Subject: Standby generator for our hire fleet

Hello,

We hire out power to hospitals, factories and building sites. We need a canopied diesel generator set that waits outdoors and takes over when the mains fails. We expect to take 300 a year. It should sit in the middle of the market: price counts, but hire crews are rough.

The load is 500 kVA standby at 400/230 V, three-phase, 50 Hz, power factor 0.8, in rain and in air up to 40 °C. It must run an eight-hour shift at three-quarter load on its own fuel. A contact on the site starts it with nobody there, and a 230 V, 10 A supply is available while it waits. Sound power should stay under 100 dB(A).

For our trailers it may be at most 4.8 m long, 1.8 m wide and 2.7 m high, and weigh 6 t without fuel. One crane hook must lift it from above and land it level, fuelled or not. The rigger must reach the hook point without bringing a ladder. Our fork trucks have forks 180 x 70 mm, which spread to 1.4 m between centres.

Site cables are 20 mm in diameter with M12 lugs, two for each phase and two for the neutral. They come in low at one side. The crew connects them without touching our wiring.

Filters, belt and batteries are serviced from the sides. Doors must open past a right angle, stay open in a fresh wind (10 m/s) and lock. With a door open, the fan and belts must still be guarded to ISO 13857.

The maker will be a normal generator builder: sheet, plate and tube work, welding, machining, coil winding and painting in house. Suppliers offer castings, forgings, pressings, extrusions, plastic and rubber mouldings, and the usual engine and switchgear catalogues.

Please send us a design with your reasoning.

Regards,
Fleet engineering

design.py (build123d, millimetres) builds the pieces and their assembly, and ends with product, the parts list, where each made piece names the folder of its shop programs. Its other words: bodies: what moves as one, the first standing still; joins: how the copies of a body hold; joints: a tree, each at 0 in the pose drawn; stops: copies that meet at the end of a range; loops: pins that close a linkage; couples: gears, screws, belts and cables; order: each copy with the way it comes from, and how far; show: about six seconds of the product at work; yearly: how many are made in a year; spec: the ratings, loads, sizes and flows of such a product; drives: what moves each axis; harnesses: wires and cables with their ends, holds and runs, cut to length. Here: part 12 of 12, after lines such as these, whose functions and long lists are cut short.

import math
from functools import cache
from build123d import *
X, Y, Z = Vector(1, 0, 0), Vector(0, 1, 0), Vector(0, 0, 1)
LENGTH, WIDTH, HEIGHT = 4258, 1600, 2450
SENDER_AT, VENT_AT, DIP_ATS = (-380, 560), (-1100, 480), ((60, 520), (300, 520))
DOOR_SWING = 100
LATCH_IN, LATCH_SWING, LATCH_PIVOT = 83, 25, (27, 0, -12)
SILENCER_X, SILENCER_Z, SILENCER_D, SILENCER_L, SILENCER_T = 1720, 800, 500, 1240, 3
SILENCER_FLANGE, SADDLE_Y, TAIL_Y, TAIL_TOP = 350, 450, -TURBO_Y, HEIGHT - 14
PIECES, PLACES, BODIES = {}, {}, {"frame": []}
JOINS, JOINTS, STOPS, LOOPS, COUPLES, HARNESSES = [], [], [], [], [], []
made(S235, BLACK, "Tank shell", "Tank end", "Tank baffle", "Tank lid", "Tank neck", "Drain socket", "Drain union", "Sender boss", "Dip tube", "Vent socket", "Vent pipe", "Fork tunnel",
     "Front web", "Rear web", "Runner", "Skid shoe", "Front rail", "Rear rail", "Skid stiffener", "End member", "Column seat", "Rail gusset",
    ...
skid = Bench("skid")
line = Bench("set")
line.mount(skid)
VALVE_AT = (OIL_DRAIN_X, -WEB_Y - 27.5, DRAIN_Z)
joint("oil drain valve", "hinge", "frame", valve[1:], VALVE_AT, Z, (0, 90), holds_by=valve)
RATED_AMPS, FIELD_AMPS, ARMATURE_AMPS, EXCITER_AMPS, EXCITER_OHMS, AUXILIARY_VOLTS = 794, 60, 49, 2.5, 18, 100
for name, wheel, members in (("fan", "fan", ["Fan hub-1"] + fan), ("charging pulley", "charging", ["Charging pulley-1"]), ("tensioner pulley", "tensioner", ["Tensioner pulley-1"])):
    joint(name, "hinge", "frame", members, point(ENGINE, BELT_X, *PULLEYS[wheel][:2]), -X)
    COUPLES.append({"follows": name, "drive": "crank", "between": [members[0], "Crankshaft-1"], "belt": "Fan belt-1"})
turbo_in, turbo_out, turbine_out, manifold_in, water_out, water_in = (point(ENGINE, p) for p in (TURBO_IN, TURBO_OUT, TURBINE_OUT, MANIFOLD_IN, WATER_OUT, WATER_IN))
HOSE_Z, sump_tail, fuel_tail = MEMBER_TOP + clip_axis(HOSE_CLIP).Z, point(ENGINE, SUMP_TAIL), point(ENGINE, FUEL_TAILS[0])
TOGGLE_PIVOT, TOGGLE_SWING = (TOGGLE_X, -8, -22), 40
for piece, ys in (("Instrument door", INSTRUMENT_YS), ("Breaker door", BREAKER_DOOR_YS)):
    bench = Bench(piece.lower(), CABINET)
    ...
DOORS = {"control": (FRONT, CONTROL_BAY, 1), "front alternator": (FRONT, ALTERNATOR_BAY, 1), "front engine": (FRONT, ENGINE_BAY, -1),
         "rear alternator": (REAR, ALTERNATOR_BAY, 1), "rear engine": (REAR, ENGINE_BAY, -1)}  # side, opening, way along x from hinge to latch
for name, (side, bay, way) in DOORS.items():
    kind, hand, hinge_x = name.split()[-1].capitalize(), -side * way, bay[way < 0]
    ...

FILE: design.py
# Supplies and what they feed:
#   400 V, 794 A: stator winding, terminal studs, 2 x 185 mm2 a phase, line bars, current transformers, breaker, load bars; solid neutral
#   100 V, 2 A from the stator's auxiliary winding: the regulator, which gives the exciter field 45 V DC (60 V when hot), 2.5 A; the exciter armature and six diodes give the field coils 60 A;
#     four magnets in the exciter's poles start the build-up
#   400 V, 2 A from the line bars through Q1: the controller's voltage inputs; the current transformers give it 5 A through the test block X1, their common earthed
#   24 V DC, 900 A cranking: two batteries in series, the battery switch, 70 mm2 to the starter; the charging alternator gives 28 V, 70 A on 16 mm2
#   24 V DC, 20 A fuse at the starter, 4 mm2 in the engine harness: Q3 (13 A) feeds the engine computer through K1 and the starter's magnetic switch through K2, on 2 mm2 or more;
#     Q2 (6 A) feeds the selector, the controller and the shunt trip; both stop buttons in series cut the coils of K1 and K2;
#     a contact on the two remote terminals starts the set; speed, oil pressure, coolant temperature and boost reach the controller from the engine computer by CAN, on one screened twisted pair
#   230 V, 10 A from the site through Q4: the battery charger (27.6 V, 5 A) and, through K3 and the heater cable, the coolant heater (1500 W); the rocker switches K3
product = {
    "name": "Canopied diesel generator set 550 kVA",
    "yearly": 300,
    "pieces": PIECES,
    "bodies": BODIES,
    "joins": JOINS,
    "joints": JOINTS,
    "stops": STOPS,
    "loops": LOOPS,
    "couples": COUPLES,
    "drives": [{"joint": "crank", "by": ["Engine block-1", "Crankshaft-1"], "rated": 2865, "peak": 3150, "speed": 9000, "brake": False}],
    "harnesses": HARNESSES,
    "order": line.steps,
    "show": [{"move": {f"{door} latch": LATCH_SWING for door in DOORS}, "seconds": 0.4}, {"move": {f"{door} door": DOOR_SWING for door in DOORS}, "seconds": 1.4},
             {"move": {"selector": 90, "rocker": 18}, "seconds": 0.3}, {"move": {"crank": 360, "rain flap": 70}, "seconds": 1},
             {"move": {"crank": 1800, "breaker toggle": TOGGLE_SWING}, "seconds": 3, "steady": True}],
    "spec": {"size": [LENGTH, WIDTH, HEIGHT], "grams": 4950000, "volts": 400, "amps": RATED_AMPS, "hz": 50, "ka": 6.5, "watts": 440000, "watts_lost": 24000,
             "cooling": "forced air", "ip": "IP23", "hot": {"Coolant heater-1": 80},
             "mates": [["Engine block-1", "SAE housing 1"], ["Adapter-1", "SAE adaptor 1"], ["Crankshaft-1", "SAE flywheel 14"], ["Drive disc-4", "SAE disc 14"],
                       ["Load bar-1", "bar end 40"], ["Device rail-1", "DIN rail"], ["Battery-1", "battery post +"], ["Battery-1", "battery post -"],
                       ["Instrument door-1", "22 mm hole"], ["Stop button body-2", "22 mm device"]],
             "flows": [{"of": "diesel", "bar": 0.5, "in": [*DIP_ATS[0], 145], "out": list(fuel_tail - Y * 20), "bore": 10},
                       {"of": "oil", "bar": 0.1, "in": list(sump_tail + X * 20), "out": list(Vector(VALVE_AT) - Y * 20), "open": {"oil drain valve": 90}, "shut": {"oil drain valve": 0}, "bore": 12},
                       {"of": "water", "bar": 1, "in": list(water_out + Z * 5), "out": list(water_in - Z * 5), "bore": 4},
                       {"of": "air", "bar": 2.5, "in": list(turbo_out + Z * 20), "out": list(manifold_in + Z * 20), "bore": 6},
                       {"of": "exhaust gas", "bar": 0.1, "in": list(turbine_out + Z * 10), "out": [SILENCER_X, TAIL_Y, TAIL_TOP - 10], "bore": 120}]},
}
